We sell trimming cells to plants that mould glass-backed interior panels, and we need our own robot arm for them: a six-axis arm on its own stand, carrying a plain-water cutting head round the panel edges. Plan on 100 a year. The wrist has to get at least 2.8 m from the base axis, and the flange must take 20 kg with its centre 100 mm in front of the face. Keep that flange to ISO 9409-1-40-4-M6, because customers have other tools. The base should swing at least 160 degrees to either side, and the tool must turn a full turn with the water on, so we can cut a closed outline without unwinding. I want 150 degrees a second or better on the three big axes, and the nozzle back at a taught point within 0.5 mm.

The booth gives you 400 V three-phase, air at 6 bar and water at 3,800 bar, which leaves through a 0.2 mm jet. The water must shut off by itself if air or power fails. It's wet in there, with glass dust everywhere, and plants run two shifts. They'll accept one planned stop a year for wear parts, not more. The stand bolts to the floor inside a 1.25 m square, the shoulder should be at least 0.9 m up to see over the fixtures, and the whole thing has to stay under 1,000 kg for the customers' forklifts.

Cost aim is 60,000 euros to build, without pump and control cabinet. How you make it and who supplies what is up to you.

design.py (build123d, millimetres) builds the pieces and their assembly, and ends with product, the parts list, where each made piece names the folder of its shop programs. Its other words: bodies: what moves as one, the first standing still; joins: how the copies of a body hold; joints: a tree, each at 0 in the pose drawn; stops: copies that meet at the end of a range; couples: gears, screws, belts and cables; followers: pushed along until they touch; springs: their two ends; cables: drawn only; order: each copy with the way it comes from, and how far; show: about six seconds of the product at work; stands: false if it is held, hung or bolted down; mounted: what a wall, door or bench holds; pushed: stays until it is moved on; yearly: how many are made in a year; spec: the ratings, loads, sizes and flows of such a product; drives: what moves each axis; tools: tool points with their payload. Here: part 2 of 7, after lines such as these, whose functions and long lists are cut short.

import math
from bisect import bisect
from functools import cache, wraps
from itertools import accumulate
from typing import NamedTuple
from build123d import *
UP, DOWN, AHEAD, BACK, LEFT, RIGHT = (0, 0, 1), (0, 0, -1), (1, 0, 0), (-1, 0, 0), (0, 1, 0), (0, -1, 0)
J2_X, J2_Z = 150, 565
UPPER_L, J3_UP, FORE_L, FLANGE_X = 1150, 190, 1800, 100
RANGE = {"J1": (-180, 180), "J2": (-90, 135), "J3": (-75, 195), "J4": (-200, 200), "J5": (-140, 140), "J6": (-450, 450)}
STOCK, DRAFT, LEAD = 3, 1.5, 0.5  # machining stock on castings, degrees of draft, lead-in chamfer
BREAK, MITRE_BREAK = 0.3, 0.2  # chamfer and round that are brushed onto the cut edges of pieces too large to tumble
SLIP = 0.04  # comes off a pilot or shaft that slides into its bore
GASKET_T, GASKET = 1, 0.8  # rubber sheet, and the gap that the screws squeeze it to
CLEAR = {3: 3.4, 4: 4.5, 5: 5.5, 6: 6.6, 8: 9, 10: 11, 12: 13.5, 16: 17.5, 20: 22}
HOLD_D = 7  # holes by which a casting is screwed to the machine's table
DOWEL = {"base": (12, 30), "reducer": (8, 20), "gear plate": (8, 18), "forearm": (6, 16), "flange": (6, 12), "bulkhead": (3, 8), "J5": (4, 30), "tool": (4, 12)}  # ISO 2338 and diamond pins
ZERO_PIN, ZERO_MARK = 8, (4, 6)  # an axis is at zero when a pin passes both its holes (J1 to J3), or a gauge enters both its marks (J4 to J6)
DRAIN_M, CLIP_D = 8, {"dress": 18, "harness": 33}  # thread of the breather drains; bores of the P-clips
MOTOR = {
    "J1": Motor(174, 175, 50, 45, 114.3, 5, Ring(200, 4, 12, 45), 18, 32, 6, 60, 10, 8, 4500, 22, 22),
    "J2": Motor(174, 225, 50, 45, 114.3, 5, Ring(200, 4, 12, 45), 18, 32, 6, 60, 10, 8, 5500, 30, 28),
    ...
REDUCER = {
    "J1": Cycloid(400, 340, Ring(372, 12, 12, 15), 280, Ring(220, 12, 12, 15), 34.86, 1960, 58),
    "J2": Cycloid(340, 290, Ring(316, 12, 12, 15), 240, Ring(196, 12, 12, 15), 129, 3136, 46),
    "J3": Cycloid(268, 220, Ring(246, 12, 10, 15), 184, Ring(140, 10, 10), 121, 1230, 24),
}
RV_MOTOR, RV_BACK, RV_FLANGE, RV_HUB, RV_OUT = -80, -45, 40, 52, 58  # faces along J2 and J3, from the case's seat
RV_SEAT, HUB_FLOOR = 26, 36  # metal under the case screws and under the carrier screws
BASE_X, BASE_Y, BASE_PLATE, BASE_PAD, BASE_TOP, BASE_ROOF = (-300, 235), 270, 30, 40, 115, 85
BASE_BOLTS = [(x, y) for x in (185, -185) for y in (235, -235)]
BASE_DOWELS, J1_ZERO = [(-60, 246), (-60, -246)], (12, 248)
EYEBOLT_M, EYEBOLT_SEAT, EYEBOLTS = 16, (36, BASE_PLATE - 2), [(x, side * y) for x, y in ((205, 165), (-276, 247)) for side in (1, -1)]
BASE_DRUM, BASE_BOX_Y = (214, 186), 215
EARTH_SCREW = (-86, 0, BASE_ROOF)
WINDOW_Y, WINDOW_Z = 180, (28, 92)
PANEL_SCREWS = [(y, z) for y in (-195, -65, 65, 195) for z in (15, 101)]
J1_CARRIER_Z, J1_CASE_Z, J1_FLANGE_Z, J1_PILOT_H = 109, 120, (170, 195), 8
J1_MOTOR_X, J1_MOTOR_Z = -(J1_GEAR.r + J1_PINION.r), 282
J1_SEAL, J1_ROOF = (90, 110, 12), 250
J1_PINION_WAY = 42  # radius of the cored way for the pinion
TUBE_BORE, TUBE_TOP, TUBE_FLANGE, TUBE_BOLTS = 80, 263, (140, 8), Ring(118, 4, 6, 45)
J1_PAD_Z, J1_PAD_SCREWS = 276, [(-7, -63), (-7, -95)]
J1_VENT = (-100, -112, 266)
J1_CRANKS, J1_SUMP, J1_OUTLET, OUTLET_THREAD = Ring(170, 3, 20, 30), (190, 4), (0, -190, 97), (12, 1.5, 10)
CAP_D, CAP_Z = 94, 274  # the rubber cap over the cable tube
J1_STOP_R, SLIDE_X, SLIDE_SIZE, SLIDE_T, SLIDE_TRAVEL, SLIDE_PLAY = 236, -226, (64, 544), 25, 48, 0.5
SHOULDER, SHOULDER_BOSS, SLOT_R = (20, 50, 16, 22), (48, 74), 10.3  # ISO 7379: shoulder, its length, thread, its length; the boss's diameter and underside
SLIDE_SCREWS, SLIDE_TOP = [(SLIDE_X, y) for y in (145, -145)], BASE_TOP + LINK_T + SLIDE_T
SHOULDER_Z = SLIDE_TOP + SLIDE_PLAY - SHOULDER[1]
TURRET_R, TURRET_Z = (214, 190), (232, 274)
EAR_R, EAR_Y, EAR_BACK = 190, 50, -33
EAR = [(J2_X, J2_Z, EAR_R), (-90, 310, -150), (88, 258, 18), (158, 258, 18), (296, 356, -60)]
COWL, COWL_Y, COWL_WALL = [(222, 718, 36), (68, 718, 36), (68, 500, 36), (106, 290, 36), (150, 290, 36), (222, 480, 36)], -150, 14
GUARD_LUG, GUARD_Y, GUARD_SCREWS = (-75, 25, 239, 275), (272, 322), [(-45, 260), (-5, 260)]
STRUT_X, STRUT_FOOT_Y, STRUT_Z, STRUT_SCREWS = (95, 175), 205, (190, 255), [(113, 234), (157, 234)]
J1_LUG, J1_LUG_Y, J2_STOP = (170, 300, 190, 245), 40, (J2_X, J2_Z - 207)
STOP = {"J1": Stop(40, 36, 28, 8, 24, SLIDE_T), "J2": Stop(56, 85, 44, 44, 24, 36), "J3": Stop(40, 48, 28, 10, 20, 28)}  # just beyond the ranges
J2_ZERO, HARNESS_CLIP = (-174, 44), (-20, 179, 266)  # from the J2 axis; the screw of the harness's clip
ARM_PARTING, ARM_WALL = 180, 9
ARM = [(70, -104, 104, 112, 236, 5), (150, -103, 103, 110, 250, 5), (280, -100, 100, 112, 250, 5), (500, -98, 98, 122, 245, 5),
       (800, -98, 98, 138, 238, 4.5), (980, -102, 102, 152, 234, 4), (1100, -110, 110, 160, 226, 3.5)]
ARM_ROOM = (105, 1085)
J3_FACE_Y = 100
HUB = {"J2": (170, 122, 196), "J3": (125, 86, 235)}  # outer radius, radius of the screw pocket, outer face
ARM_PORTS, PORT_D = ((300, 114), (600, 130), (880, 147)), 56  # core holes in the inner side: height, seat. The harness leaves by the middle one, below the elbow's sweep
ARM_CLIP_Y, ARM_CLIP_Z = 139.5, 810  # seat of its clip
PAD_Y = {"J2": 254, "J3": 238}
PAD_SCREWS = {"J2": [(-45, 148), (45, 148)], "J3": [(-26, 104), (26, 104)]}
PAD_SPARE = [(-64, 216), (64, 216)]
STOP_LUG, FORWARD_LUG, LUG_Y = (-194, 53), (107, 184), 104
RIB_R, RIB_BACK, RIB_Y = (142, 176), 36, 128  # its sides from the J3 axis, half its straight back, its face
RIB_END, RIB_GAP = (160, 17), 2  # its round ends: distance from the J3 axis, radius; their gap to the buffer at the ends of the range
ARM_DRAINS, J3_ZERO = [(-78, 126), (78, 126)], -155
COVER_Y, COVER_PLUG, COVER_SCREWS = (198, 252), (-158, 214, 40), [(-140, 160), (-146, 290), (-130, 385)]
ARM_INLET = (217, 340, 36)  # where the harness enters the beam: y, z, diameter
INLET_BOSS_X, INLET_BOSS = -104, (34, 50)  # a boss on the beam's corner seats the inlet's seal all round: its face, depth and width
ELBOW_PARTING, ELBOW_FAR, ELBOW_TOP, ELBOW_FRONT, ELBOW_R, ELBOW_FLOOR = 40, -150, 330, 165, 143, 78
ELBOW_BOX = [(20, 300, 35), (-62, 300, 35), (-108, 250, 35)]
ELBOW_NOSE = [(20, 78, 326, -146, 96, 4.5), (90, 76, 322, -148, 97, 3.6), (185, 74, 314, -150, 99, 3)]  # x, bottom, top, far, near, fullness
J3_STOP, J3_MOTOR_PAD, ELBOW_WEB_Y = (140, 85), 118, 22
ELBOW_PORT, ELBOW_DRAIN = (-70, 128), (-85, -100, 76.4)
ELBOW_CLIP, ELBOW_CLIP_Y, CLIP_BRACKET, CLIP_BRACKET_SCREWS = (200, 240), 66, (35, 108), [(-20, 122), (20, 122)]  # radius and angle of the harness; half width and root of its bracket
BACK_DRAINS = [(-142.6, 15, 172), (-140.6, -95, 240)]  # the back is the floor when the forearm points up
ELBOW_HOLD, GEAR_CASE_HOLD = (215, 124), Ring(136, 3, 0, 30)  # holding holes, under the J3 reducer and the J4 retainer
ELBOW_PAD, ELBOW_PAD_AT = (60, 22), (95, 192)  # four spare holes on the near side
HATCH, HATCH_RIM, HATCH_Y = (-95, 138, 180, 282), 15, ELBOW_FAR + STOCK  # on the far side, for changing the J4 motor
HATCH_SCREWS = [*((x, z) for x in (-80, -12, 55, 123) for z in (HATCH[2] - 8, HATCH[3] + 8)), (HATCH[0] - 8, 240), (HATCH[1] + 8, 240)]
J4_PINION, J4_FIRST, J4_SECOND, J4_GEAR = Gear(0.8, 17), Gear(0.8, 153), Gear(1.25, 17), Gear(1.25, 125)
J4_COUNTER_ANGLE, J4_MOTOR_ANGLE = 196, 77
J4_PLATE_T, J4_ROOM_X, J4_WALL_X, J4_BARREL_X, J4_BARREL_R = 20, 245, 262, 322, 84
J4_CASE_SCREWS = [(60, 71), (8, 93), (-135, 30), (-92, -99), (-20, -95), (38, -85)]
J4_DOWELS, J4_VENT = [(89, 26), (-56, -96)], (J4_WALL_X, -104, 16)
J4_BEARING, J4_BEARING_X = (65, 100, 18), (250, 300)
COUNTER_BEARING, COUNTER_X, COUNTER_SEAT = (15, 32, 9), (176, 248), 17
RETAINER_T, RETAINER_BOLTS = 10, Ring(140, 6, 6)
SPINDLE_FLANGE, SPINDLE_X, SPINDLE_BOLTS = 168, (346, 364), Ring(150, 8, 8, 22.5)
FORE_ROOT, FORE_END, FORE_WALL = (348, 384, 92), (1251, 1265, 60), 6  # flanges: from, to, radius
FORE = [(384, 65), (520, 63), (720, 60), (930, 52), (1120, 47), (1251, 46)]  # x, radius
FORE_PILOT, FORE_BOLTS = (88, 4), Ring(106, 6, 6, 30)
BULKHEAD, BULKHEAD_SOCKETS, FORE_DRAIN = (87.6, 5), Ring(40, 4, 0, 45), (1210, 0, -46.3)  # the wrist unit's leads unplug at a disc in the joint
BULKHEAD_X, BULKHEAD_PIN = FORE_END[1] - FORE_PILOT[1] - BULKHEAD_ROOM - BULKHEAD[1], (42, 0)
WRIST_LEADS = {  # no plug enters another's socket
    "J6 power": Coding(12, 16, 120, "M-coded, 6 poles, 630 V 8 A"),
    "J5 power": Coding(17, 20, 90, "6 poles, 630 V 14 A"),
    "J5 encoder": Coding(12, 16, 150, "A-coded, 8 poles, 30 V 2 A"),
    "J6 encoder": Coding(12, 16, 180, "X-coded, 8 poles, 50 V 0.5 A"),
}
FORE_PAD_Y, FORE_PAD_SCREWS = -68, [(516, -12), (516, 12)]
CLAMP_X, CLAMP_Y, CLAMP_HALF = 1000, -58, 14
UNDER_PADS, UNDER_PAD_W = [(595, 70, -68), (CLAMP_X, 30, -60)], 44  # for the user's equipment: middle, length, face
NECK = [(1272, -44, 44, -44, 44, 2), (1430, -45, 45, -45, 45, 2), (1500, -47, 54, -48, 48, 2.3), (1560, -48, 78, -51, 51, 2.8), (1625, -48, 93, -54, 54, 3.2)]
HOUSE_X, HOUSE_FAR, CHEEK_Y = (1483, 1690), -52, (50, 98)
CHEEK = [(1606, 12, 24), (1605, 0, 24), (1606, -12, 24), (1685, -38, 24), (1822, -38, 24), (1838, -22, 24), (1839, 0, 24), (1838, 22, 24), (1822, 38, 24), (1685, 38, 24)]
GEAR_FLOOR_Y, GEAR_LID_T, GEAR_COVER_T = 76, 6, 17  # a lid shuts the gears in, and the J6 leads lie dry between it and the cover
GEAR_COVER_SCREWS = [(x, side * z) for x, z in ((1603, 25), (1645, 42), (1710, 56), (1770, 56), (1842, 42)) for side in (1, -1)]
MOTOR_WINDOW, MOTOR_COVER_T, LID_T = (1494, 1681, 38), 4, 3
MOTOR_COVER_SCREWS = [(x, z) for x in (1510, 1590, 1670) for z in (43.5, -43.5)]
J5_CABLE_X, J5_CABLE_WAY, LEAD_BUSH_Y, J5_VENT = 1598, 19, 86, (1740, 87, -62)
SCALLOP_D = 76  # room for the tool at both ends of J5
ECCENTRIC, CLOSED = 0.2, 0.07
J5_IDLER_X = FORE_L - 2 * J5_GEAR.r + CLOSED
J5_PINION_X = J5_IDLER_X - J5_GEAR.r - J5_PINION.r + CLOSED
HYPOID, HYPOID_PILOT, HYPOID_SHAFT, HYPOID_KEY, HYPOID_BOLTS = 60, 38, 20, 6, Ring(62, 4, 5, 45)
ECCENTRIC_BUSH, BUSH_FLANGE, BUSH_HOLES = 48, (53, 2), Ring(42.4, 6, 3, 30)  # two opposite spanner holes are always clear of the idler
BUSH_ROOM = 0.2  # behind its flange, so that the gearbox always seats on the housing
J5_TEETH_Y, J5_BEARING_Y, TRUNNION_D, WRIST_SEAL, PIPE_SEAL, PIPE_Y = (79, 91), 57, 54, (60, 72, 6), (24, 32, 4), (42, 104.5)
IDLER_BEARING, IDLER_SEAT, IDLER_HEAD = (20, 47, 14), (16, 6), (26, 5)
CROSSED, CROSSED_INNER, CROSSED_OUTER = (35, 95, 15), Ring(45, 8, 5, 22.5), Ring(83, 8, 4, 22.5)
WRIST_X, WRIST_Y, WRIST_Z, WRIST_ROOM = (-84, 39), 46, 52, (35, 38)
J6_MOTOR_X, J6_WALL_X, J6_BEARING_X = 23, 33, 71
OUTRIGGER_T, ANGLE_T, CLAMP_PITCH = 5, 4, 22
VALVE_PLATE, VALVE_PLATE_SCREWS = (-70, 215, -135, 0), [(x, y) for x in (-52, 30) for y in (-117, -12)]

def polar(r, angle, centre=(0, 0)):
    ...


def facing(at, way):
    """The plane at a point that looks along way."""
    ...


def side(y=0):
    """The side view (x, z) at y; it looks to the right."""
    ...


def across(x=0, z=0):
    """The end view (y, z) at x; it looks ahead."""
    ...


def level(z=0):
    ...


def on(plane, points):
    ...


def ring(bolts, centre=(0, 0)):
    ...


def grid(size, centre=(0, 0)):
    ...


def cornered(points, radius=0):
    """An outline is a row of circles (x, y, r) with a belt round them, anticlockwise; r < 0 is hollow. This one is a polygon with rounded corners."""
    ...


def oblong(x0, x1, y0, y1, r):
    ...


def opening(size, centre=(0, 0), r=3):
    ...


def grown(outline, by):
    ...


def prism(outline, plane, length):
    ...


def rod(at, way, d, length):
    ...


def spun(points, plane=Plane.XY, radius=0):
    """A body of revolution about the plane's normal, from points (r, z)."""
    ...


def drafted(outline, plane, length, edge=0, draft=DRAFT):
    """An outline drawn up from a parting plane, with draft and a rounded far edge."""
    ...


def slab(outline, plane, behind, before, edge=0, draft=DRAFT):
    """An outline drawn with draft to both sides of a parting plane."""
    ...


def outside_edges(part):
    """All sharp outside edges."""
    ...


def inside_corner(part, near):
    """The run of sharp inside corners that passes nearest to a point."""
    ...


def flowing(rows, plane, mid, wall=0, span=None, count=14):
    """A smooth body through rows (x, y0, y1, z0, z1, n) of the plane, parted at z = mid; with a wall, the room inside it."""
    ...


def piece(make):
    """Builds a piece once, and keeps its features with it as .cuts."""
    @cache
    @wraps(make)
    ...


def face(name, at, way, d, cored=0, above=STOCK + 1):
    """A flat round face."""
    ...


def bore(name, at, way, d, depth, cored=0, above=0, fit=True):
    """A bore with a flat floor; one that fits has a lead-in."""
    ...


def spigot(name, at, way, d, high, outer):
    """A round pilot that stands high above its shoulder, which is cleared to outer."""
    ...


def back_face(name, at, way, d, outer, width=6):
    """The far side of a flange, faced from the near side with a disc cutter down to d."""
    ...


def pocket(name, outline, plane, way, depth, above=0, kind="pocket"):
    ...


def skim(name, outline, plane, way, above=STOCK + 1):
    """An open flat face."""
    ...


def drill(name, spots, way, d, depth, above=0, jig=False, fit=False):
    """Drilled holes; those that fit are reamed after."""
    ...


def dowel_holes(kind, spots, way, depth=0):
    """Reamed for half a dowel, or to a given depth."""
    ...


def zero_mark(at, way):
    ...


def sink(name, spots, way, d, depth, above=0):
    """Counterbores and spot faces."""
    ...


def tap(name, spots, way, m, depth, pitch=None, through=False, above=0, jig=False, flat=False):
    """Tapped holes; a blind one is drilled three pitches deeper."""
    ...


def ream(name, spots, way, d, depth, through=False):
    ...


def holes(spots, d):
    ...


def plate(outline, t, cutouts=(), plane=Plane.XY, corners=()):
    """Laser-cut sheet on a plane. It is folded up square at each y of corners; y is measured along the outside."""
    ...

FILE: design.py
# ================================================================ Base

@cache
def base_skin():
    floor, back, top = level(-STOCK), BASE_X[0] - 2 * STOCK, BASE_TOP + 2 * STOCK
    box = cornered([(back, -BASE_BOX_Y), (-232, -BASE_BOX_Y), (-90, -95), (-90, 95), (-232, BASE_BOX_Y), (back, BASE_BOX_Y)], 12)
    with BuildPart() as skin:
        add(drafted(oblong(back + 1, BASE_X[1], -BASE_Y, BASE_Y, 30), floor, BASE_PLATE + STOCK, 6))
        add(spun([(0, 0), (BASE_DRUM[0] + 14, 0, 0), (BASE_DRUM[0] + 14, BASE_PLATE - 2, 0), (BASE_DRUM[0], BASE_PLATE + 8, 20), (BASE_DRUM[1], top - STOCK, 12), (0, top - STOCK)]))
        add(drafted(box, floor, top - 1, 7))
        add([drafted([(x, y, 32)], floor, BASE_PAD + 2 * STOCK, 3) for x, y in BASE_BOLTS])
        fillet(inside_corner(skin.part, (BASE_X[1], 0, BASE_PLATE)), 10)
    return skin.part


@cache
def base_room():
    """The core, with its prints below, above and behind."""
    way = J1_SEAL[0] / 2 - STOCK
    box = cornered([(-270, -WINDOW_Y), (-240, -WINDOW_Y), (-100, -70), (-100, 70), (-240, WINDOW_Y), (-270, WINDOW_Y)], 10)
    with BuildPart() as room:
        add(spun([(0, -40), (188, -40), (194, -STOCK), (170, BASE_ROOF - STOCK, 12), (way, BASE_ROOF - STOCK), (way - 2, BASE_TOP + 25), (0, BASE_TOP + 25)]))
        add(slab(box, level(-STOCK), 30, WINDOW_Z[1] + STOCK, 6))
        add([drafted([(x, y, SHOULDER_BOSS[0] / 2)], level(BASE_TOP), SHOULDER_BOSS[1] - BASE_TOP, 4) for x, y in SLIDE_SCREWS], mode=Mode.SUBTRACT)
        add(prism(oblong(-WINDOW_Y + 4, WINDOW_Y - 4, WINDOW_Z[0], WINDOW_Z[1] - 2, 10), across(BASE_X[0] - 20), 62))
        add(drafted(oblong(BASE_X[0] - 50, BASE_X[0] - 2 * STOCK + 3, -WINDOW_Y - 8, WINDOW_Y + 8, 6), level(-STOCK), WINDOW_Z[1] + 10) - base_skin())
    return room.part


BASE_HOLD = on(level(BASE_PLATE), grid((220, 2 * BASE_Y - 44)))


@piece
def make_base():
    rv, sump, (m, pitch, threaded) = REDUCER["J1"], J1_CARRIER_Z - J1_SUMP[1], OUTLET_THREAD
    with BuildPart() as base:
        add(base_skin())
        add(base_room(), mode=Mode.SUBTRACT)
        drill("holding holes", BASE_HOLD, UP, HOLD_D, BASE_PLATE + STOCK + 1, jig=True)
        drill("room for the holding screws", [(x, y, -STOCK) for x, y, _ in BASE_HOLD], DOWN, 13, 11, jig=True)
        skim("top face", oblong(BASE_X[0] - 10, BASE_DRUM[0], -BASE_BOX_Y - 3, BASE_BOX_Y + 3, 0), level(BASE_TOP), UP)
        bore("carrier seat", (0, 0, BASE_TOP), UP, rv.carrier, BASE_TOP - J1_CARRIER_Z)
        bore("grease sump", (0, 0, J1_CARRIER_Z), UP, *J1_SUMP, J1_SEAL[0] - 10, fit=False)
        bore("cable tube seat", (0, 0, sump), UP, J1_SEAL[0], sump - BASE_ROOF + STOCK + 1, J1_SEAL[0] - 10)
        tap("grease outlet", [J1_OUTLET], RIGHT, m, threaded + 3, pitch, above=6, jig=True)
        drill("grease way", [J1_OUTLET], RIGHT, 10, -J1_OUTLET[1] - J1_CRANKS.pcd / 2 + 3, 6, jig=True)
        drill("grease way from the sump", [(0, -J1_CRANKS.pcd / 2, sump)], UP, 12, sump - J1_OUTLET[2], jig=True)
        drill("carrier screws", on(level(J1_CARRIER_Z), ring(rv.carrier_bolts)), UP, CLEAR[12], J1_CARRIER_Z - BASE_ROOF + STOCK + 1)
        for at in on(level(BASE_PAD), BASE_BOLTS):
            face("bolt seat", at, UP, 48)
        drill("base bolts", on(level(BASE_PAD), BASE_BOLTS), UP, CLEAR[20], BASE_PAD + 1, jig=True)
        for at in on(level(EYEBOLT_SEAT[1]), EYEBOLTS):
            face("eyebolt seat", at, UP, EYEBOLT_SEAT[0])
        tap("eyebolts", on(level(EYEBOLT_SEAT[1]), EYEBOLTS), UP, EYEBOLT_M, EYEBOLT_SEAT[1], through=True, jig=True)
        skim("sole", oblong(BASE_X[0] - 10, BASE_X[1] + 3, -BASE_Y - 3, BASE_Y + 3, 0), level(), DOWN)
        face("roof", (0, 0, BASE_ROOF), DOWN, rv.carrier_bolts.pcd + 30, J1_SEAL[0])
        tap("cable tube screws", on(level(BASE_ROOF), ring(TUBE_BOLTS)), DOWN, 6, 12)
        tap("earth screw", [EARTH_SCREW], DOWN, 6, 12)
        skim("panel face", oblong(-BASE_Y - 3, BASE_Y + 3, -3, BASE_TOP + 3, 0), across(BASE_X[0]), BACK, 2 * STOCK + 1)
        sole, panel = (set(base.faces().sort_by(axis)[0].outer_wire().edges()) for axis in (Axis.Z, Axis.X))
        chamfer([edge for edge in outside_edges(base.part) if edge in sole ^ panel], BREAK)  # where they meet the cast skin
        tap("panel screws", on(across(BASE_X[0]), PANEL_SCREWS), BACK, 6, 14)
        dowel_holes("base", on(level(), BASE_DOWELS), DOWN)
        dowel_holes("reducer", on(level(J1_CARRIER_Z), ring(rv.carrier_bolts.dowel)), UP)
        drill("J1 zero", on(level(BASE_PLATE), [J1_ZERO]), UP, ZERO_PIN, 20, jig=True, fit=True)
        for at in on(level(BASE_TOP), SLIDE_SCREWS):
            bore("shoulder screw seat", at, UP, SHOULDER[0], BASE_TOP - SHOULDER_Z)
        tap("shoulder screws", on(level(SHOULDER_Z), SLIDE_SCREWS), UP, SHOULDER[2], SHOULDER_Z - SHOULDER_BOSS[1] + 1, through=True, jig=True)
    return base.part


# ================================================================ Turret

J2_AXIS = (J2_X, J2_Z)
EAR_POCKET = [(84, 450, 20), (110, 310, 20), (150, 310, 20), (202, 450, 20)]


def motor_way(joint, centre, parting):
    """The rough hole for a motor's pilot, narrowest at the parting."""
    return slab([(*centre, MOTOR[joint].pilot / 2 - STOCK - 1)], side(parting), 40, 40, draft=-DRAFT)


@cache
def turret_skin():
    sole, motor = J1_FLANGE_Z[1] - 3 * STOCK, MOTOR["J1"].frame / 2 + 3
    with BuildPart() as skin:
        add(spun([(0, sole), (TURRET_R[0], sole, 0), (TURRET_R[0], TURRET_Z[0] - 4, 6), (TURRET_R[1], TURRET_Z[0] + 6, 8), (TURRET_R[1] - 4, TURRET_Z[1] - 12, 14), (120, TURRET_Z[1] + 4, 60), (0, TURRET_Z[1] + 4)]))
        add(slab(oblong(-300, 300, sole, TURRET_Z[1], 10), side(), 230, 230), mode=Mode.INTERSECT)
        add(slab(EAR, side(), EAR_Y + STOCK, -EAR_BACK, 8))
        fillet(inside_corner(skin.part, (J2_X, EAR_BACK, TURRET_Z[1])), 12)
        add(slab(COWL, side(), 14, -COWL_Y, 4))
        add(slab(oblong(J1_MOTOR_X - motor, -57, TURRET_Z[0] + 8, J1_MOTOR_Z + 2 * STOCK, 8), side(), motor, motor, 4, 1))
        add(slab(oblong(-90, -50, TURRET_Z[0] + 12, J1_MOTOR_Z - 2, 6), side(), motor - 3, motor - 3, 3, 1))  # backs the inner motor screws
        add(drafted(oblong(*GUARD_LUG[:2], GUARD_LUG[2] - 7, GUARD_LUG[3] + 7, 14), side(), -GUARD_Y[0] - STOCK, 3))
        add(drafted(oblong(STRUT_X[0] - 5, STRUT_X[1] + 5, 211, STRUT_Z[1] + 2, 12), side(), -STRUT_FOOT_Y - STOCK, 3))
        add(drafted(oblong(J1_PAD_SCREWS[0][0] - 12, J1_PAD_SCREWS[0][0] + 12, TURRET_Z[1] - 12, J1_PAD_Z + 2 * STOCK, 5), side(), 110))
        add(slab(oblong(*J1_LUG, 10), side(), J1_LUG_Y, J1_LUG_Y, 5))  # lug for the J1 stop
        add(drafted(grown(COWL, 3 - COWL_WALL), side(COWL_Y - 1), COWL_Y - EAR_BACK - 1, 6) - slab(oblong(0, 300, 200, TURRET_Z[1] + 12, 8), side(), 10, 200), mode=Mode.SUBTRACT)
        add(motor_way("J2", J2_AXIS, 0), mode=Mode.SUBTRACT)
        add(drafted(EAR_POCKET, side(EAR_BACK - 1), EAR_BACK + 1, 8), mode=Mode.SUBTRACT)
        add(drafted([(*J2_AXIS, REDUCER["J2"].pilot / 2 - STOCK)], side(EAR_Y + STOCK), -RV_BACK + STOCK, 6), mode=Mode.SUBTRACT)
    return skin.part


@cache
def turret_room():
    """The core of the gear room, with prints below and above."""
    wide, top = REDUCER["J1"].pilot / 2 - 4, J1_MOTOR_Z + 30
    with BuildPart() as room:
        add(spun([(0, 150), (wide, 160, 0), (wide, J1_ROOF, 16), (42, J1_ROOF, 0), (42, top, 0), (0, top + 4)]))
        add(spun([(0, 215), (J1_PINION_WAY, 215, 8), (J1_PINION_WAY, top, 0), (0, top + 4)], facing((J1_MOTOR_X, 0, 0), UP)))
    return room.part


def reducer_seat(joint, centre, y, pad):
    """Seats for a cycloidal reducer on the left of a wall and for its motor on the right."""
    rv, motor = REDUCER[joint], MOTOR[joint]
    at = lambda offset: (centre[0], y + offset, centre[1])
    bore("reducer pilot", at(0), LEFT, rv.pilot, -RV_BACK + 2)
    tap("reducer screws", on(side(y), ring(rv.case_bolts, centre)), LEFT, rv.case_bolts.m, 2 * rv.case_bolts.m + 4)
    dowel_holes("reducer", on(facing(at(0), LEFT), ring(rv.case_bolts.dowel)), LEFT)
    bore("motor pilot", at(RV_BACK - 2), LEFT, motor.pilot, RV_BACK - RV_MOTOR + STOCK)
    pocket("motor face", opening((pad, pad), centre, 12), side(y + RV_MOTOR), RIGHT, 0, STOCK + 1)
    tap("motor screws", on(side(y + RV_MOTOR), ring(motor.bolts, centre)), RIGHT, motor.bolts.m, motor.bolts.m + 8)


TURRET_HOLD = {UP: [(135, 194, STRUT_Z[1]), (6, 222, GUARD_LUG[3]), (-217, -48, J1_MOTOR_Z)], LEFT: [(284, J1_LUG_Y, 210), (266, J1_LUG_Y, 210), (115, EAR_Y + STOCK, 312)]}


@piece
def make_turret():
    rv, motor, sole = REDUCER["J1"], MOTOR["J1"], J1_FLANGE_Z[1]
    with BuildPart() as turret:
        add(turret_skin())
        add(turret_room(), mode=Mode.SUBTRACT)
        drill("holding holes", TURRET_HOLD[UP], UP, HOLD_D, 48, 7, jig=True)
        drill("holding holes", TURRET_HOLD[LEFT], LEFT, HOLD_D, 88, jig=True)
        face("sole", (0, 0, sole), DOWN, 2 * TURRET_R[0] + 6, rv.pilot - 12, 3 * STOCK + 1)
        bore("reducer pilot", (0, 0, sole), DOWN, rv.pilot, J1_PILOT_H + 2, rv.pilot - 12)
        bore("seal seat", (0, 0, J1_ROOF), DOWN, J1_SEAL[1], J1_SEAL[2], 80, 1)
        bore("cable tube way", (0, 0, J1_ROOF + J1_SEAL[2]), DOWN, CAP_D, 22, 80, fit=False)
        tap("reducer screws", on(level(sole), ring(rv.case_bolts)), DOWN, 12, 24, jig=True)
        dowel_holes("reducer", on(level(sole), ring(rv.case_bolts.dowel)), DOWN)
        face("J1 stop seat", (J1_STOP_R, 0, sole), DOWN, STOP["J1"].d + 10, 0, 2 * STOCK)
        tap("J1 stop pin", [(J1_STOP_R, 0, sole)], DOWN, STOP["J1"].m, J1_LUG[3] - sole + 1, through=True, jig=True)
        drill("J1 zero", on(level(GUARD_LUG[3] + 2), [J1_ZERO]), UP, ZERO_PIN, GUARD_LUG[3] - GUARD_LUG[2] + 6, jig=True, fit=True)
        face("J2 face", (J2_X, EAR_Y, J2_Z), LEFT, 2 * EAR_R + 6, REDUCER["J2"].pilot - 24)
        face("stop seat", (J2_STOP[0], EAR_Y, J2_STOP[1]), LEFT, STOP["J2"].d + 10)
        tap("J2 stop pin", on(side(EAR_Y), [J2_STOP]), LEFT, STOP["J2"].m, EAR_Y + 3, through=True, jig=True)
        drill("J2 zero", [(J2_X + J2_ZERO[0], EAR_Y, J2_Z + J2_ZERO[1])], LEFT, ZERO_PIN, EAR_Y - EAR_BACK + 1, jig=True, fit=True)
        reducer_seat("J2", J2_AXIS, EAR_Y, MOTOR["J2"].frame + 4)
        skim("guard face", grown(oblong(*GUARD_LUG, 1), 4), side(GUARD_Y[0]), LEFT)
        tap("guard screws", on(side(GUARD_Y[0]), GUARD_SCREWS), LEFT, 6, 14)
        pocket("strut face", oblong(STRUT_X[0] - 6, STRUT_X[1] + 6, 196, STRUT_Z[1] + 8, 10), side(STRUT_FOOT_Y), LEFT, 0, STOCK + 1)
        tap("strut screws", on(side(STRUT_FOOT_Y), STRUT_SCREWS), LEFT, 8, 16)
        skim("J1 motor face", oblong(J1_MOTOR_X - 102, -50, -102, 102, 0), level(J1_MOTOR_Z), UP, 2 * STOCK + 1)
        bore("J1 motor pilot", (J1_MOTOR_X, 0, J1_MOTOR_Z), UP, motor.pilot, motor.spigot + 1)
        tap("J1 motor screws", on(level(J1_MOTOR_Z), ring(motor.bolts, (J1_MOTOR_X, 0))), UP, 12, 20)
        pocket("harness seat", oblong(-92, -8, 120, GUARD_Y[0] + 16, 12), level(HARNESS_CLIP[2]), UP, 0, 18)  # under the sweep of the arm's cable cover
        tap("clip screw", [HARNESS_CLIP], UP, 5, 10, jig=True)
        sink("bracket pad", on(level(J1_PAD_Z), J1_PAD_SCREWS), UP, 50, 0, 2 * STOCK + 1)
        tap("bracket screws", on(level(J1_PAD_Z), J1_PAD_SCREWS), UP, 6, 12, jig=True)
        sink("J1 grease inlet seat", [GREASE["J1"][1]], UP, 12, 0, 7)
        tap("J1 grease inlet", [GREASE["J1"][1]], UP, 6, 26, through=True, jig=True)
        sink("J1 vent seat", [J1_VENT], UP, 12, 0, 9)
        tap("J1 vent", [J1_VENT], UP, 6, 22, through=True, jig=True)
        tap("J2 grease inlet", [GREASE["J2"][1]], RIGHT, 6, 38, through=True, jig=True)
    return turret.part


# ================================================================ Upper arm

def clip_centre(d):
    """Of a P-clip's bundle, from its screw."""
    return d / 2 + 9, 0, d / 2 + 2


HARNESS_ASIDE, _, HARNESS_UP = clip_centre(CLIP_D["harness"])
ARM_CLIP = (-HARNESS_ASIDE, ARM_CLIP_Y, ARM_CLIP_Z)
ARM_PLANE = Plane(origin=(0, 0, 0), x_dir=UP, z_dir=LEFT)
HUB_AT = {"J2": (0, EAR_Y), "J3": (UPPER_L, J3_FACE_Y)}  # height on the arm, seat of the reducer's case
HUB_FLOOR_Y = {joint: y + RV_OUT + HUB_FLOOR + STOCK for joint, (_, y) in HUB_AT.items()}


def stop_rib():
    """Its outline at the parting, from the front end round the reducer to the back end."""
    pin, (inner, outer), (out, r) = STOP["J3"], RIB_R, RIB_END
    pin_r, pin_angle = math.hypot(*J3_STOP), math.degrees(math.atan2(*J3_STOP[::-1]))
    centres = pin.d / 2 + RIB_GAP + r - (ARM_PARTING - J3_FACE_Y - pin.length) * math.tan(math.radians(DRAFT))
    beyond = math.degrees(math.acos((pin_r ** 2 + out ** 2 - centres ** 2) / (2 * pin_r * out)))
    front, back = (polar(out, pin_angle + limit + way * beyond, (0, UPPER_L)) for limit, way in zip(RANGE["J3"], (-1, 1)))
    return [(*front, r), (0, UPPER_L, -inner), (*back, r), *((x, UPPER_L - outer + r, r) for x in (-RIB_BACK, RIB_BACK))]


@cache
def upper_arm_skin():
    parting = side(ARM_PARTING)
    with BuildPart() as skin:
        add(flowing(ARM, ARM_PLANE, ARM_PARTING, count=24))
        for joint, (z, y) in HUB_AT.items():
            r, _, outer = HUB[joint]
            add(slab([(0, z, r)], parting, outer - ARM_PARTING, ARM_PARTING - y - RV_HUB, 10))
            fillet(inside_corner(skin.part, (r, ARM_PARTING, z)), 12)
        add(slab([(*STOP_LUG, 19), (-150, 35, 19)], parting, 12, ARM_PARTING - LUG_Y, 5))
        fillet(inside_corner(skin.part, (STOP_LUG[0], ARM_PARTING, STOP_LUG[1])), 6)
        add(slab([(*FORWARD_LUG, 22), (FORWARD_LUG[0] - 22, FORWARD_LUG[1] + 20, 22)], parting, 12, ARM_PARTING - LUG_Y, 5))
        add(drafted(stop_rib(), parting, ARM_PARTING - RIB_Y, 4))
        fillet(inside_corner(skin.part, (0, RIB_Y, UPPER_L - RIB_R[1])), 6)
        add(slab(oblong(-168, -70, 125, 408, 20), parting, COVER_Y[0] + STOCK - ARM_PARTING, 10, 4))  # seat of the cable cover
        add(drafted(opening(INLET_BOSS, (INLET_BOSS_X + INLET_BOSS[0] / 2, ARM_INLET[1]), 5), parting, ARM_PARTING - ARM_INLET[0] - INLET_BOSS[1] / 2, 3))
        add(drafted(oblong(-84, 84, 105, 262, 14), parting, ARM_PARTING - PAD_Y["J2"] - STOCK, 3))
        fillet(inside_corner(skin.part, (0, PAD_Y["J2"], 262)), 6)
        add(drafted(oblong(-42, 42, UPPER_L + 70, UPPER_L + 116, 9), parting, ARM_PARTING - PAD_Y["J3"] - STOCK, 2))
        add(drafted([(0, UPPER_L, HUB["J3"][1] + 4)], side(270), 270 - HUB_FLOOR_Y["J3"], 8), mode=Mode.SUBTRACT)
    return skin.part


@cache
def upper_arm_room():
    """The core of the beam, on three prints through its inner side, and that of the lower hub."""
    with BuildPart() as room:
        add(flowing(ARM, ARM_PLANE, ARM_PARTING, ARM_WALL, ARM_ROOM, 18))
        add([rod((0, 0, z), LEFT, 2 * HUB[joint][1] + 40, 300) for joint, (z, _) in HUB_AT.items()], mode=Mode.SUBTRACT)
        add(slab([(0, 0, HUB["J2"][1] + 2)], side(ARM_PARTING), 100, ARM_PARTING - HUB_FLOOR_Y["J2"], 8))
        add([drafted([(0, z, PORT_D / 2 - 2)], side(ARM_PARTING - 4), ARM_PARTING - y + 30) for z, y in ARM_PORTS])
    return room.part


ARM_HOLD = [(-105, HUB["J3"][2], UPPER_L), (105, HUB["J3"][2], UPPER_L), (STOP_LUG[0], ARM_PARTING + 12, STOP_LUG[1]), (147, HUB["J2"][2], 0)]

@piece
def make_upper_arm():
    with BuildPart() as arm:
        add(upper_arm_skin())
        add(upper_arm_room(), mode=Mode.SUBTRACT)
        drill("holding holes", ARM_HOLD, LEFT, HOLD_D, 95, jig=True)
        for joint, (z, y) in HUB_AT.items():
            rv, floor = REDUCER[joint], y + RV_OUT + HUB_FLOOR
            bore(f"{joint} carrier seat", (0, y + RV_HUB, z), RIGHT, rv.carrier, RV_OUT - RV_HUB)
            drill(f"{joint} carrier screws", on(side(y + RV_OUT), ring(rv.carrier_bolts, (0, z))), RIGHT, CLEAR[rv.carrier_bolts.m], HUB_FLOOR + STOCK + 1)
            dowel_holes("reducer", on(facing((0, y + RV_OUT, z), LEFT), ring(rv.carrier_bolts.dowel)), RIGHT)
            sink(f"{joint} screw seats", on(side(floor), ring(rv.carrier_bolts, (0, z))), LEFT, 2 * rv.carrier_bolts.m, 0, STOCK + 2)
            tap(f"{joint} grease vent", [(0, floor + STOCK, z)], LEFT, 8, HUB_FLOOR + STOCK, through=True)
            tap(f"{joint} drum plate screws", on(side(PAD_Y[joint]), [(x, z + dz) for x, dz in PAD_SCREWS[joint]]), LEFT, 8, 18, through=joint == "J2", above=STOCK)
        for z, y in ARM_PORTS:
            face("port seat", (0, y, z), RIGHT, PORT_D + 14, PORT_D - 10, 6)
            bore("port", (0, y, z), RIGHT, PORT_D, 14, PORT_D - 10, fit=False)
        pocket("clip seat", opening((60, 36), (ARM_CLIP[0] / 3, ARM_CLIP_Z), 12), side(ARM_CLIP_Y), RIGHT, 0, STOCK + 1)
        tap("clip screw", [ARM_CLIP], RIGHT, 5, ARM_WALL + 1, through=True, jig=True)
        skim("J2 pad", oblong(-88, 88, 100, 266, 0), side(PAD_Y["J2"]), LEFT)
        skim("J3 pad", oblong(-46, 46, UPPER_L + 66, UPPER_L + 120, 0), side(PAD_Y["J3"]), LEFT)
        tap("spare pad holes", on(side(PAD_Y["J2"]), PAD_SPARE), LEFT, 8, 8)
        pocket("cover seat", oblong(-178, -106, 115, 418, 12), side(COVER_Y[0]), LEFT, 0, STOCK + 1)
        tap("cover screws", on(side(COVER_Y[0]), COVER_SCREWS), LEFT, 6, 12)
        drill("harness inlet", [(INLET_BOSS_X, *ARM_INLET[:2])], BACK, ARM_INLET[2], 24, 4, jig=True)
        drill("drains", on(side(EAR_Y + RV_HUB), ARM_DRAINS), RIGHT, 6, 35, jig=True)
        drill("J2 zero", on(side(LUG_Y), [J2_ZERO]), RIGHT, ZERO_PIN, 20, jig=True, fit=True)
        drill("J3 zero", [(0, RIB_Y, UPPER_L + J3_ZERO)], RIGHT, ZERO_PIN, 16, jig=True, fit=True)
    return arm.part


# ================================================================ Elbow and J4 gear case

J4_COUNTER = polar(J4_GEAR.r + J4_SECOND.r, J4_COUNTER_ANGLE)
J4_MOTOR = polar(J4_FIRST.r + J4_PINION.r, J4_MOTOR_ANGLE, J4_COUNTER)
J4_OUTLINE = [(0, 0, 105), (-100, 70, 30), (*J4_COUNTER, 85)]
J4_ROOM = [(0, 0, 83), (*J4_MOTOR, 20), (*J4_COUNTER, 66)]
J4_CASE_X = ELBOW_FRONT + J4_PLATE_T
COUNTER_END = COUNTER_X[1] + COUNTER_BEARING[2] + 0.3  # with end float
HATCH_WAY = oblong(*HATCH, 10)
CLIP_BRACKET_PLANE = Plane((0, ELBOW_WEB_Y - ANGLE_T, 0), on(side(), [polar(1, ELBOW_CLIP[1] + 90)])[0], LEFT)  # its y points from the J3 axis to the harness
ELBOW_ROWS = [(x, z0, z1, -near, -far, n) for x, z0, z1, far, near, n in ELBOW_NOSE]


@cache
def elbow_skin():
    parting, near = side(ELBOW_PARTING), ELBOW_PARTING - J3_FACE_Y - STOCK
    with BuildPart() as skin:
        add(flowing(ELBOW_ROWS, side(), -ELBOW_PARTING, count=8))
        add(drafted(oblong(ELBOW_FRONT - 32, ELBOW_FRONT + 20, 76, 110, 6), parting, ELBOW_PARTING - J4_CASE_SCREWS[3][0] + 13, 4))  # boss for a screw
        add(slab(oblong(0, ELBOW_FRONT + 2 * STOCK - 0.5, 0, 400, 10), parting, 80, 200, draft=1), mode=Mode.INTERSECT)
        add(drafted([(0, 0, ELBOW_R), *ELBOW_BOX], parting, near + STOCK, 22))
        fillet(inside_corner(skin.part, (60, J3_FACE_Y, J3_UP)), 6)
        add(drafted([(-108, ELBOW_FLOOR + 31, 35), (20, ELBOW_FLOOR + 31, 35), *ELBOW_BOX], parting, ELBOW_PARTING - ELBOW_FAR, 22, 1))
        add(slab([(0, 0, ELBOW_R - 1)], parting, -near, ELBOW_PARTING - ELBOW_WEB_Y, 3))
        add(drafted(opening((J3_MOTOR_PAD, J3_MOTOR_PAD), r=11), side(ELBOW_WEB_Y), ELBOW_WEB_Y - J3_FACE_Y - RV_MOTOR + STOCK))
        add(slab([(112, 68, 19), (*J3_STOP, 23)], parting, -near, 6, 3))
        add(slab([(0, J3_ZERO, 13), (0, J3_ZERO + 30, 22)], parting, -near - 1, 6, 2))  # ear for the zero pin
        add(drafted(grown(HATCH_WAY, HATCH_RIM + 2), side(ELBOW_FAR + 70), 70))
        add(drafted(grown(opening(ELBOW_PAD, ELBOW_PAD_AT, 1), 8), side(J3_FACE_Y - 12), -12 - STOCK, 2))
        add(motor_way("J3", (0, 0), ELBOW_PARTING), mode=Mode.SUBTRACT)
        add(drafted([(0, 0, REDUCER["J3"].pilot / 2 - STOCK)], side(J3_FACE_Y + STOCK), -RV_BACK + STOCK, 6), mode=Mode.SUBTRACT)
    return skin.part


@cache
def elbow_room():
    """The core of the motor room, with prints in front, in the port and in the hatch."""
    inside = [(-108, ELBOW_FLOOR + 37, 25), (20, ELBOW_FLOOR + 37, 25), *[(x, z - 6, 25) for x, z, _ in ELBOW_BOX]]
    mouth = [(0, 0, 38), (J4_MOTOR[0] + 40, J4_MOTOR[1] + 40, 10), (J4_MOTOR[0] - 40, J4_MOTOR[1] + 40, 10), (J4_MOTOR[0] - 40, J4_MOTOR[1] - 58, 10)]
    with BuildPart() as room:
        add(flowing(ELBOW_ROWS, side(), -ELBOW_PARTING, 10, (25, ELBOW_FRONT - 25), 6))
        add(slab(inside, side(ELBOW_PARTING), 50, 180, 14))
        add([rod((0, ELBOW_WEB_Y + 2, 0), LEFT, 2 * ELBOW_R - 14, 120), rod((J3_STOP[0], 62, J3_STOP[1]), LEFT, 40, 60)], mode=Mode.SUBTRACT)
        add(drafted(grown(HATCH_WAY, HATCH_RIM + 2), side(ELBOW_FAR), -18), mode=Mode.SUBTRACT)
        add(drafted(grown(HATCH_WAY, 1), side(ELBOW_FAR + 50), 80))
        add(prism(mouth, across(ELBOW_FRONT - 40, J3_UP), 60))
        add(drafted([(*ELBOW_PORT, PORT_D / 2 - 3)], side(ELBOW_FAR + 20), 50))
        add(slab(oblong(ELBOW_FRONT, ELBOW_FRONT + 55, 135, 305, 10), side(ELBOW_PARTING), 15, 172) - elbow_skin())
    return room.part


@piece
def make_elbow_housing():
    front = across(ELBOW_FRONT, J3_UP)
    with BuildPart() as elbow:
        add(elbow_skin())
        add(elbow_room(), mode=Mode.SUBTRACT)
        skim("J3 face", oblong(-ELBOW_R - 3, ELBOW_FRONT + 8, J3_ZERO - 16, ELBOW_PAD_AT[1] + ELBOW_PAD[1], 0), side(J3_FACE_Y), LEFT)
        reducer_seat("J3", (0, 0), J3_FACE_Y, J3_MOTOR_PAD + 2)
        tap("stop pin", on(side(J3_FACE_Y), [J3_STOP]), LEFT, STOP["J3"].m, STOP["J3"].thread + 4, jig=True)
        drill("J3 zero", [(0, J3_FACE_Y, J3_ZERO)], LEFT, ZERO_PIN, J3_FACE_Y - ELBOW_PARTING + 7, jig=True, fit=True)
        tap("spare holes", on(side(J3_FACE_Y), grid(ELBOW_PAD, ELBOW_PAD_AT)), LEFT, 5, 6, jig=True)
        tap("drain", [ELBOW_DRAIN], DOWN, DRAIN_M, 19, through=True, above=0.5, jig=True)
        tap("back drains", BACK_DRAINS, BACK, DRAIN_M, 12, through=True, above=0.5, jig=True)
        drill("holding holes", on(side(J3_FACE_Y), grid(ELBOW_HOLD)), LEFT, HOLD_D, J3_FACE_Y - ELBOW_WEB_Y + 1, STOCK + 1, jig=True)
        drill("room for the holding screws", on(side(J3_FACE_Y), grid(ELBOW_HOLD)), LEFT, 16, 10, STOCK + 1, jig=True)
        bore("harness port", (ELBOW_PORT[0], ELBOW_FAR, ELBOW_PORT[1]), RIGHT, PORT_D, 13, PORT_D - 10, fit=False)
        pocket("hatch seat", grown(HATCH_WAY, HATCH_RIM + 2), side(HATCH_Y), RIGHT, 0, STOCK + 1)
        tap("hatch screws", on(side(HATCH_Y), HATCH_SCREWS), RIGHT, 4, 10)
        skim("front face", oblong(ELBOW_FAR - 4, J3_FACE_Y + 4, -140, 135, 0), front, AHEAD, 3 * STOCK + 1)
        tap("gear case screws", on(front, J4_CASE_SCREWS), AHEAD, 8, 16)
        ream("dowels", on(front, J4_DOWELS), AHEAD, 8, 10)
        skim("top face", oblong(-110, 70, ELBOW_FAR - 3, J3_FACE_Y + 3, 0), level(ELBOW_TOP), UP, 2 * STOCK)
        tap("valve plate screws", on(level(ELBOW_TOP), VALVE_PLATE_SCREWS), UP, 6, 22, through=True)
        tap("clip bracket screws", on(CLIP_BRACKET_PLANE.offset(ANGLE_T), CLIP_BRACKET_SCREWS), RIGHT, 6, 14, jig=True)
        tap("J3 grease inlet", [GREASE["J3"][1]], RIGHT, 6, 34, through=True, jig=True)
    return elbow.part


CLIP_LEG = ELBOW_CLIP[0] - HARNESS_UP
CLIP_SEAT = CLIP_BRACKET_PLANE.location * Plane((-HARNESS_ASIDE, CLIP_LEG, ELBOW_CLIP_Y - ELBOW_WEB_Y + ANGLE_T), AHEAD, LEFT).location


@piece
def make_clip_bracket():
    """Holds the harness on the elbow, clear of the reducer and of the upper arm's stop."""
    (half, root), seat = CLIP_BRACKET, Plane(CLIP_SEAT)
    with BuildPart() as bracket:
        plate(oblong(-half, half, root, CLIP_LEG + ELBOW_CLIP_Y - ELBOW_WEB_Y + ANGLE_T + 10, 6), ANGLE_T, holes(CLIP_BRACKET_SCREWS, CLEAR[6]), CLIP_BRACKET_PLANE, [CLIP_LEG])
        tap("clip screw", [seat.origin], tuple(seat.z_dir), 5, ANGLE_T, through=True, jig=True)
    return bracket.part


@cache
def j4_gear_case_skin():
    sole, front = J4_CASE_X - STOCK, J4_BARREL_X + STOCK
    with BuildPart() as skin:
        add(drafted(J4_OUTLINE, across(sole), J4_WALL_X - sole, 5))
        add(spun([(0, J4_WALL_X - 8), (J4_BARREL_R + 1, J4_WALL_X - 8, 0), (J4_BARREL_R - 1, front, 2), (0, front)], across()))
        fillet(inside_corner(skin.part, (J4_WALL_X, 0, J4_BARREL_R)), 6)
    return skin.part


@cache
def j4_gear_case_room():
    """The core of gear room and barrel, with a print at each end."""
    sole, r = J4_CASE_X - STOCK, J4_BEARING[1] / 2 - 4
    with BuildPart() as room:
        add(slab(J4_ROOM, across(sole), 25, J4_ROOM_X - sole, 4))
        add(spun([(0, J4_ROOM_X - 5), (r - 4, J4_ROOM_X - 5), (r - 4, J4_BEARING_X[0] + STOCK), (r, J4_BEARING_X[0] + STOCK), (r, J4_BARREL_X + STOCK), (r - 2, J4_BARREL_X + 25), (0, J4_BARREL_X + 25)], across()))
    return room.part


@piece
def make_j4_gear_case():
    with BuildPart() as case:
        add(j4_gear_case_skin())
        add(j4_gear_case_room(), mode=Mode.SUBTRACT)
        skim("joint face", oblong(-175, 107, -114, 107, 0), across(J4_CASE_X), BACK)
        bore("countershaft bearing", (J4_ROOM_X, *J4_COUNTER), BACK, COUNTER_BEARING[1], COUNTER_END - J4_ROOM_X, above=5)
        bore("bearing relief", (COUNTER_END, *J4_COUNTER), BACK, COUNTER_BEARING[1] - 6, 1, fit=False)
        ream("dowels", on(across(J4_CASE_X), J4_DOWELS), BACK, 8, 10)
        drill("case screws", on(across(J4_CASE_X), J4_CASE_SCREWS), BACK, CLEAR[8], J4_WALL_X - J4_CASE_X - 6)
        face("barrel face", (J4_BARREL_X, 0, 0), AHEAD, 2 * J4_BARREL_R + 4, 80)
        bore("spindle bearings", (J4_BARREL_X, 0, 0), AHEAD, J4_BEARING[1], J4_BARREL_X - J4_BEARING_X[0], 80)
        bore("gear hub way", (J4_BEARING_X[0], 0, 0), AHEAD, J4_BEARING[1] - 10, J4_BEARING_X[0] - J4_ROOM_X + 1, 80, fit=False)
        sink("screw seats", on(across(J4_WALL_X), J4_CASE_SCREWS), AHEAD, 14, 11, 6)
        tap("retainer screws", on(across(J4_BARREL_X), ring(RETAINER_BOLTS)), AHEAD, 6, 14)
        tap("J4 grease inlet", [GREASE["J4"][1]], AHEAD, 6, J4_WALL_X - J4_ROOM_X, through=True, jig=True)
        tap("J4 vent", [J4_VENT], AHEAD, 6, J4_WALL_X - J4_ROOM_X, through=True, jig=True)
        drill("holding holes", on(across(J4_BARREL_X), ring(GEAR_CASE_HOLD)), AHEAD, HOLD_D, J4_BARREL_X - J4_ROOM_X + 1, STOCK, jig=True)
        drill("room for the holding screws", on(across(J4_BARREL_X), ring(GEAR_CASE_HOLD)), AHEAD, 16, 10, STOCK, jig=True)
        zero_mark((J4_BARREL_X - 20, 0, J4_BARREL_R), UP)
    return case.part


# ================================================================ Forearm and wrist castings

@cache
def forearm_skin():
    (x0, x1, r0), (x2, x3, r1) = FORE_ROOT, FORE_END
    beam = [(x, -r, r, -r, r, 2) for x, r in FORE]
    with BuildPart() as skin:
        add(flowing(beam, level(), 0, span=(x1 - 8, x2 + 6), count=18))
        for a, b, r in ((x0 - 2 * STOCK, x1 + 5, r0), (x2 - 4, x3 + 5, r1)):
            add(rod((a - 5, 0, 0), AHEAD, 2 * r, b - a + 10) & slab(oblong(a, b, -120, 120, 4), level(), 100, 100))
        add(slab(oblong(492, 534, FORE_PAD_Y - STOCK, -45, 6), level(), 22, 22, 3))
        add(slab(oblong(CLAMP_X - 13, CLAMP_X + 13, CLAMP_Y - STOCK, -38, 6), level(), 21, 21, 3))
        for x in (FORE_PAD_SCREWS[0][0], CLAMP_X):
            fillet(inside_corner(skin.part, (x, CLAMP_Y, 20)), 10)
        for x, length, z in UNDER_PADS:
            add(drafted(opening((length, UNDER_PAD_W), (x, 0), 8), level(-30), z + 30, 2))
            fillet(inside_corner(skin.part, (x, UNDER_PAD_W / 2, z + 10)), 3)
    return skin.part


@cache
def forearm_room():
    bore_line = [(r - FORE_WALL - 1, x, 0) for x, r in FORE[1:-1]]
    first, last = FORE[0][1] - FORE_WALL - 1, FORE[-1][1] - FORE_WALL - 1
    return spun([(0, FORE_ROOT[0] - 70), (first, FORE_ROOT[0] - 55), (first, FORE[0][0]), *bore_line, (last, FORE[-1][0]), (last, FORE_END[1] + 50), (0, FORE_END[1] + 60)], across())


@piece
def make_forearm():
    (x0, x1, r0), (x2, x3, r1) = FORE_ROOT, FORE_END
    with BuildPart() as forearm:
        add(forearm_skin())
        add(forearm_room(), mode=Mode.SUBTRACT)
        face("root face", (x0, 0, 0), BACK, 2 * r0 + 4, 110, 2 * STOCK + 1)
        bore("spindle pilot", (x0, 0, 0), BACK, SPINDLE_FLANGE, SPINDLE_X[1] - x0, 110)
        drill("root screws", on(across(SPINDLE_X[1]), ring(SPINDLE_BOLTS)), BACK, CLEAR[8], x1 - SPINDLE_X[1] + 6)
        back_face("root screw seat", (x1, 0, 0), BACK, 2 * FORE[0][1] + 4, 2 * r0)
        face("end face", (x3, 0, 0), AHEAD, 2 * r1 + 4, 72, 2 * STOCK)
        bore("wrist pilot", (x3, 0, 0), AHEAD, FORE_PILOT[0], x3 - BULKHEAD_X, 72)
        drill("wrist screws", on(across(x3), ring(FORE_BOLTS)), AHEAD, CLEAR[6], x3 - x2 + 5)
        back_face("wrist screw seat", (x2, 0, 0), AHEAD, 2 * FORE[-1][1] + 2, 2 * r1)
        chamfer([edge for edge in forearm.edges().filter_by(GeomType.CIRCLE) if round(edge.radius, 3) in (r0, r1)], BREAK)
        skim("bracket pad", oblong(488, 538, -26, 26, 0), side(FORE_PAD_Y), RIGHT)
        tap("bracket screws", on(side(FORE_PAD_Y), FORE_PAD_SCREWS), RIGHT, 6, 16, through=True)
        skim("clamp pad", oblong(CLAMP_X - 17, CLAMP_X + 17, -25, 25, 0), side(CLAMP_Y), RIGHT)
        tap("clamp screws", on(side(CLAMP_Y), CLAMP_SCREWS), RIGHT, 5, 18, through=True)
        tap("spare holes", [(x, y, z) for x, _, z in UNDER_PADS for y in (-12, 12)], DOWN, 5, 6, jig=True)
        dowel_holes("forearm", on(across(SPINDLE_X[1]), ring(SPINDLE_BOLTS.dowel)), BACK)
        dowel_holes("forearm", on(across(x3), ring(FORE_BOLTS.dowel)), AHEAD)
        dowel_holes("bulkhead", on(across(BULKHEAD_X), [BULKHEAD_PIN]), AHEAD)
        tap("drain", [FORE_DRAIN], DOWN, DRAIN_M, FORE_WALL + 2, through=True, above=0.5, jig=True)
        zero_mark(((x0 + x1) / 2 + 8, 0, r0), UP)
    return forearm.part


@piece
def make_wrist_bulkhead():
    """A notch in its rim clocks it on a dowel."""
    (d, t), notch = BULKHEAD, DOWEL["bulkhead"][0] / 2 + 0.1
    lips = [(d / 2 - 0.5, way * (notch + 0.5), 0.5) for way in (-1, 1)]
    with BuildPart() as disc:
        plate([(0, 0, d / 2), lips[0], (*BULKHEAD_PIN, -notch), lips[1]], t, plane=across(BULKHEAD_X))
        for at, (lead, coding) in zip(on(across(BULKHEAD_X + t), ring(BULKHEAD_SOCKETS)), WRIST_LEADS.items()):
            tap(f"{lead} socket", [at], AHEAD, coding.body, t, 1.5, through=True, jig=True)
    return disc.part


CLAMP_SCREWS = [(CLAMP_X, -CLAMP_PITCH / 2), (CLAMP_X, CLAMP_PITCH / 2)]
GEAR_ROOM = [(FORE_L, 0, 50), (1700, 25, 25), (1627, 19, 11), (1627, -19, 11), (1700, -25, 25)]
CABLE_ROOM = [*GEAR_ROOM[:2], (J5_CABLE_X + 5, 0, 16), GEAR_ROOM[-1]]


@cache
def wrist_housing_skin():
    x0, (back, front), near = FORE_END[1], HOUSE_X, CHEEK_Y[1] + 2 * STOCK - 1
    profile = [(back + 10, 40, 10), (back + 9, 0, 10), (back + 10, -40, 10), *CHEEK[3:]]
    plan = cornered([(back - 5, HOUSE_FAR - 5, 4), (front, HOUSE_FAR - 5, 5), (front, CHEEK_Y[0], 5), (1880, CHEEK_Y[0], 4), (1880, near, 4), (1585, near, 12), (1545, 42, 30), (back - 5, 25, 10)])
    with BuildPart() as skin:
        add(prism(profile, side(120), 200))
        add(slab(plan, level(), 70, 70), mode=Mode.INTERSECT)
        add(flowing(NECK, level(), 0, count=16))
        fillet(inside_corner(skin.part, (back, 0, 0)), 4)
        add(rod((x0 - 20, 0, 0), AHEAD, 2 * FORE_END[2], 40) & slab(oblong(x0 - FORE_PILOT[1] - 5, x0 + 16, -80, 80, 4), level(), 70, 70))
        add([rod((FORE_L, 0, 0), (x, 0, z), SCALLOP_D, 160) for x, z in (polar(1, end) for end in RANGE["J5"])], mode=Mode.SUBTRACT)
    return skin.part


@cache
def wrist_housing_room():
    """The core of neck and motor room, with prints behind and in the window."""
    x0, x1, z = MOTOR_WINDOW
    plan = cornered([(x0, HOUSE_FAR - 35), (x1, HOUSE_FAR - 35), (x1, CHEEK_Y[0] - STOCK), (1585, CHEEK_Y[0] - STOCK), (1560, 33), (x0, 33)], 5)
    with BuildPart() as room:
        add(spun([(0, FORE_END[1] - 55), (37, FORE_END[1] - 45), (37, x0 + 20), (0, x0 + 20)], across()))
        add(slab(grown(plan, 1), level(), z, z, 4))
    return room.part


@piece
def make_wrist_housing():
    x0, near = FORE_END[1], side(CHEEK_Y[1])
    on_floor = lambda x, z=0: (x, GEAR_FLOOR_Y, z)
    with BuildPart() as house:
        add(wrist_housing_skin())
        add(wrist_housing_room(), mode=Mode.SUBTRACT)
        skim("window face", oblong(HOUSE_X[0] - 6, HOUSE_X[1] + 4, -66, 66, 0), side(HOUSE_FAR), RIGHT, 2 * STOCK)
        pocket("gearbox seat", opening((HYPOID + 6, HYPOID + 6), (J5_PINION_X, 0), 12), side(CHEEK_Y[0]), RIGHT, 0, STOCK + 4)
        bore("bush flange", (J5_PINION_X, CHEEK_Y[0], -ECCENTRIC), RIGHT, BUSH_FLANGE[0] + 1, BUSH_FLANGE[1] + BUSH_ROOM, fit=False)
        tap("motor cover screws", on(side(HOUSE_FAR), MOTOR_COVER_SCREWS), RIGHT, 4, 9)
        skim("cover face", oblong(1570, 1868, -66, 66, 0), near, LEFT, 2 * STOCK)
        pocket("gear room", GEAR_ROOM, near, LEFT, CHEEK_Y[1] - GEAR_FLOOR_Y)
        bore("J5 bearing seat", on_floor(FORE_L), LEFT, CROSSED[1], GEAR_FLOOR_Y - J5_BEARING_Y)
        bore("J5 seal seat", (FORE_L, J5_BEARING_Y, 0), LEFT, WRIST_SEAL[1], J5_BEARING_Y - CHEEK_Y[0] + 1)
        tap("J5 bearing screws", on(side(J5_BEARING_Y), ring(CROSSED_OUTER, (FORE_L, 0))), LEFT, 4, J5_BEARING_Y - CHEEK_Y[0], through=True, jig=True)
        bore("eccentric bush", on_floor(J5_PINION_X, -ECCENTRIC), LEFT, ECCENTRIC_BUSH, GEAR_FLOOR_Y - CHEEK_Y[0] + 1)
        tap("gearbox screws", on(side(CHEEK_Y[0]), ring(HYPOID_BOLTS, (J5_PINION_X, 0))), RIGHT, HYPOID_BOLTS.m, 17, jig=True)
        bore("idler pin seat", on_floor(J5_IDLER_X, -ECCENTRIC), LEFT, *IDLER_SEAT)
        tap("idler screw", [(J5_IDLER_X, GEAR_FLOOR_Y - IDLER_SEAT[1], -ECCENTRIC)], LEFT, 6, 13)
        drill("cable way", on(near, [(J5_CABLE_X, 0)]), LEFT, J5_CABLE_WAY, CHEEK_Y[1] - CHEEK_Y[0] + 4, jig=True)
        tap("gear cover screws", on(near, GEAR_COVER_SCREWS), LEFT, 4, 11)
        tap("J5 grease inlet", [GREASE["J5"][1]], UP, 6, 12, through=True, jig=True)
        tap("J5 vent", [J5_VENT], DOWN, 6, 12, through=True, jig=True)
        zero_mark((FORE_L, 66, -J5_VENT[2]), UP)
        face("pilot end", (x0 - FORE_PILOT[1], 0, 0), BACK, 2 * FORE_END[2] + 4, 70, 2 * STOCK)
        spigot("forearm pilot", (x0, 0, 0), BACK, FORE_PILOT[0] - SLIP, FORE_PILOT[1], 2 * FORE_END[2] + 4)
        tap("forearm screws", on(across(x0), ring(FORE_BOLTS)), BACK, 6, 16, through=True)
        dowel_holes("forearm", on(across(x0), ring(FORE_BOLTS.dowel)), BACK)
    return house.part


GEAR_LID_Y = CHEEK_Y[1] + GASKET
GEAR_COVER_Y = GEAR_LID_Y + GEAR_LID_T + GASKET
GEAR_COVER_ROOF = GEAR_COVER_Y + GEAR_COVER_T - 4


@cache
def wrist_gear_cover_skin():
    parting, deep = side(GEAR_COVER_ROOF), GEAR_COVER_ROOF - GEAR_COVER_Y + 2
    with BuildPart() as skin:
        add(drafted(CHEEK, parting, deep))
        add(drafted(CHEEK, parting, GEAR_COVER_ROOF - GEAR_COVER_Y - GEAR_COVER_T, 3.5))
        add(drafted(CABLE_ROOM, parting.offset(deep), -deep, 3, 3), mode=Mode.SUBTRACT)
    return skin.part


@piece
def make_wrist_gear_cover():
    with BuildPart() as cover:
        add(wrist_gear_cover_skin())
        skim("joint face", oblong(1576, 1868, -66, 66, 0), side(GEAR_COVER_Y), RIGHT, STOCK)
        drill("screws", on(side(GEAR_COVER_Y), GEAR_COVER_SCREWS), RIGHT, CLEAR[4], GEAR_COVER_T - 3)
        sink("screw seats", on(side(GEAR_COVER_Y + GEAR_COVER_T), GEAR_COVER_SCREWS), LEFT, 8, 4)
    return cover.part


@piece
def make_gear_lid():
    ways = holes([(J5_CABLE_X, 0)], J5_CABLE_WAY) + holes([(FORE_L, 0)], PIPE_SEAL[0] + 2)
    with BuildPart() as lid:
        plate(CHEEK, GEAR_LID_T, ways, side(GEAR_LID_Y + GEAR_LID_T))
        drill("screws", on(side(GEAR_LID_Y), GEAR_COVER_SCREWS), RIGHT, CLEAR[4], GEAR_LID_T + 1, jig=True)
        bore("seal seat", (FORE_L, GEAR_LID_Y, 0), RIGHT, *PIPE_SEAL[1:], PIPE_SEAL[0])
    return lid.part


@cache
def wrist_body_skin():
    y, z = WRIST_Y + STOCK - 12, WRIST_Z - 12
    boss_end = J5_BEARING_Y + 5 + STOCK
    with BuildPart() as skin:
        add(prism([(y, z, 12), (-y, z, 12), (-y - 1.2, 0, 12), (-y, -z, 12), (y, -z, 12), (y + 1.2, 0, 12)], across(WRIST_X[0] - 10), 150))
        add(rod((0, 0, 0), LEFT, TRUNNION_D + 2 * STOCK, boss_end + 5))
        add(slab(oblong(WRIST_X[0] - STOCK - 1, WRIST_X[1] + STOCK + 1, -70, boss_end + 1, 4), level(), 60, 60), mode=Mode.INTERSECT)
    return skin.part


@cache
def wrist_body_room():
    y, z = WRIST_ROOM
    with BuildPart() as room:
        add(prism(oblong(-y, y, -z, z, 8), across(WRIST_X[0] - 5), J6_MOTOR_X - STOCK - WRIST_X[0] + 5))
        add(slab(oblong(WRIST_X[0] - 60, WRIST_X[0], -y - 6, y + 6, 5), level(), z + 4, z + 4) - wrist_body_skin())
    return room.part
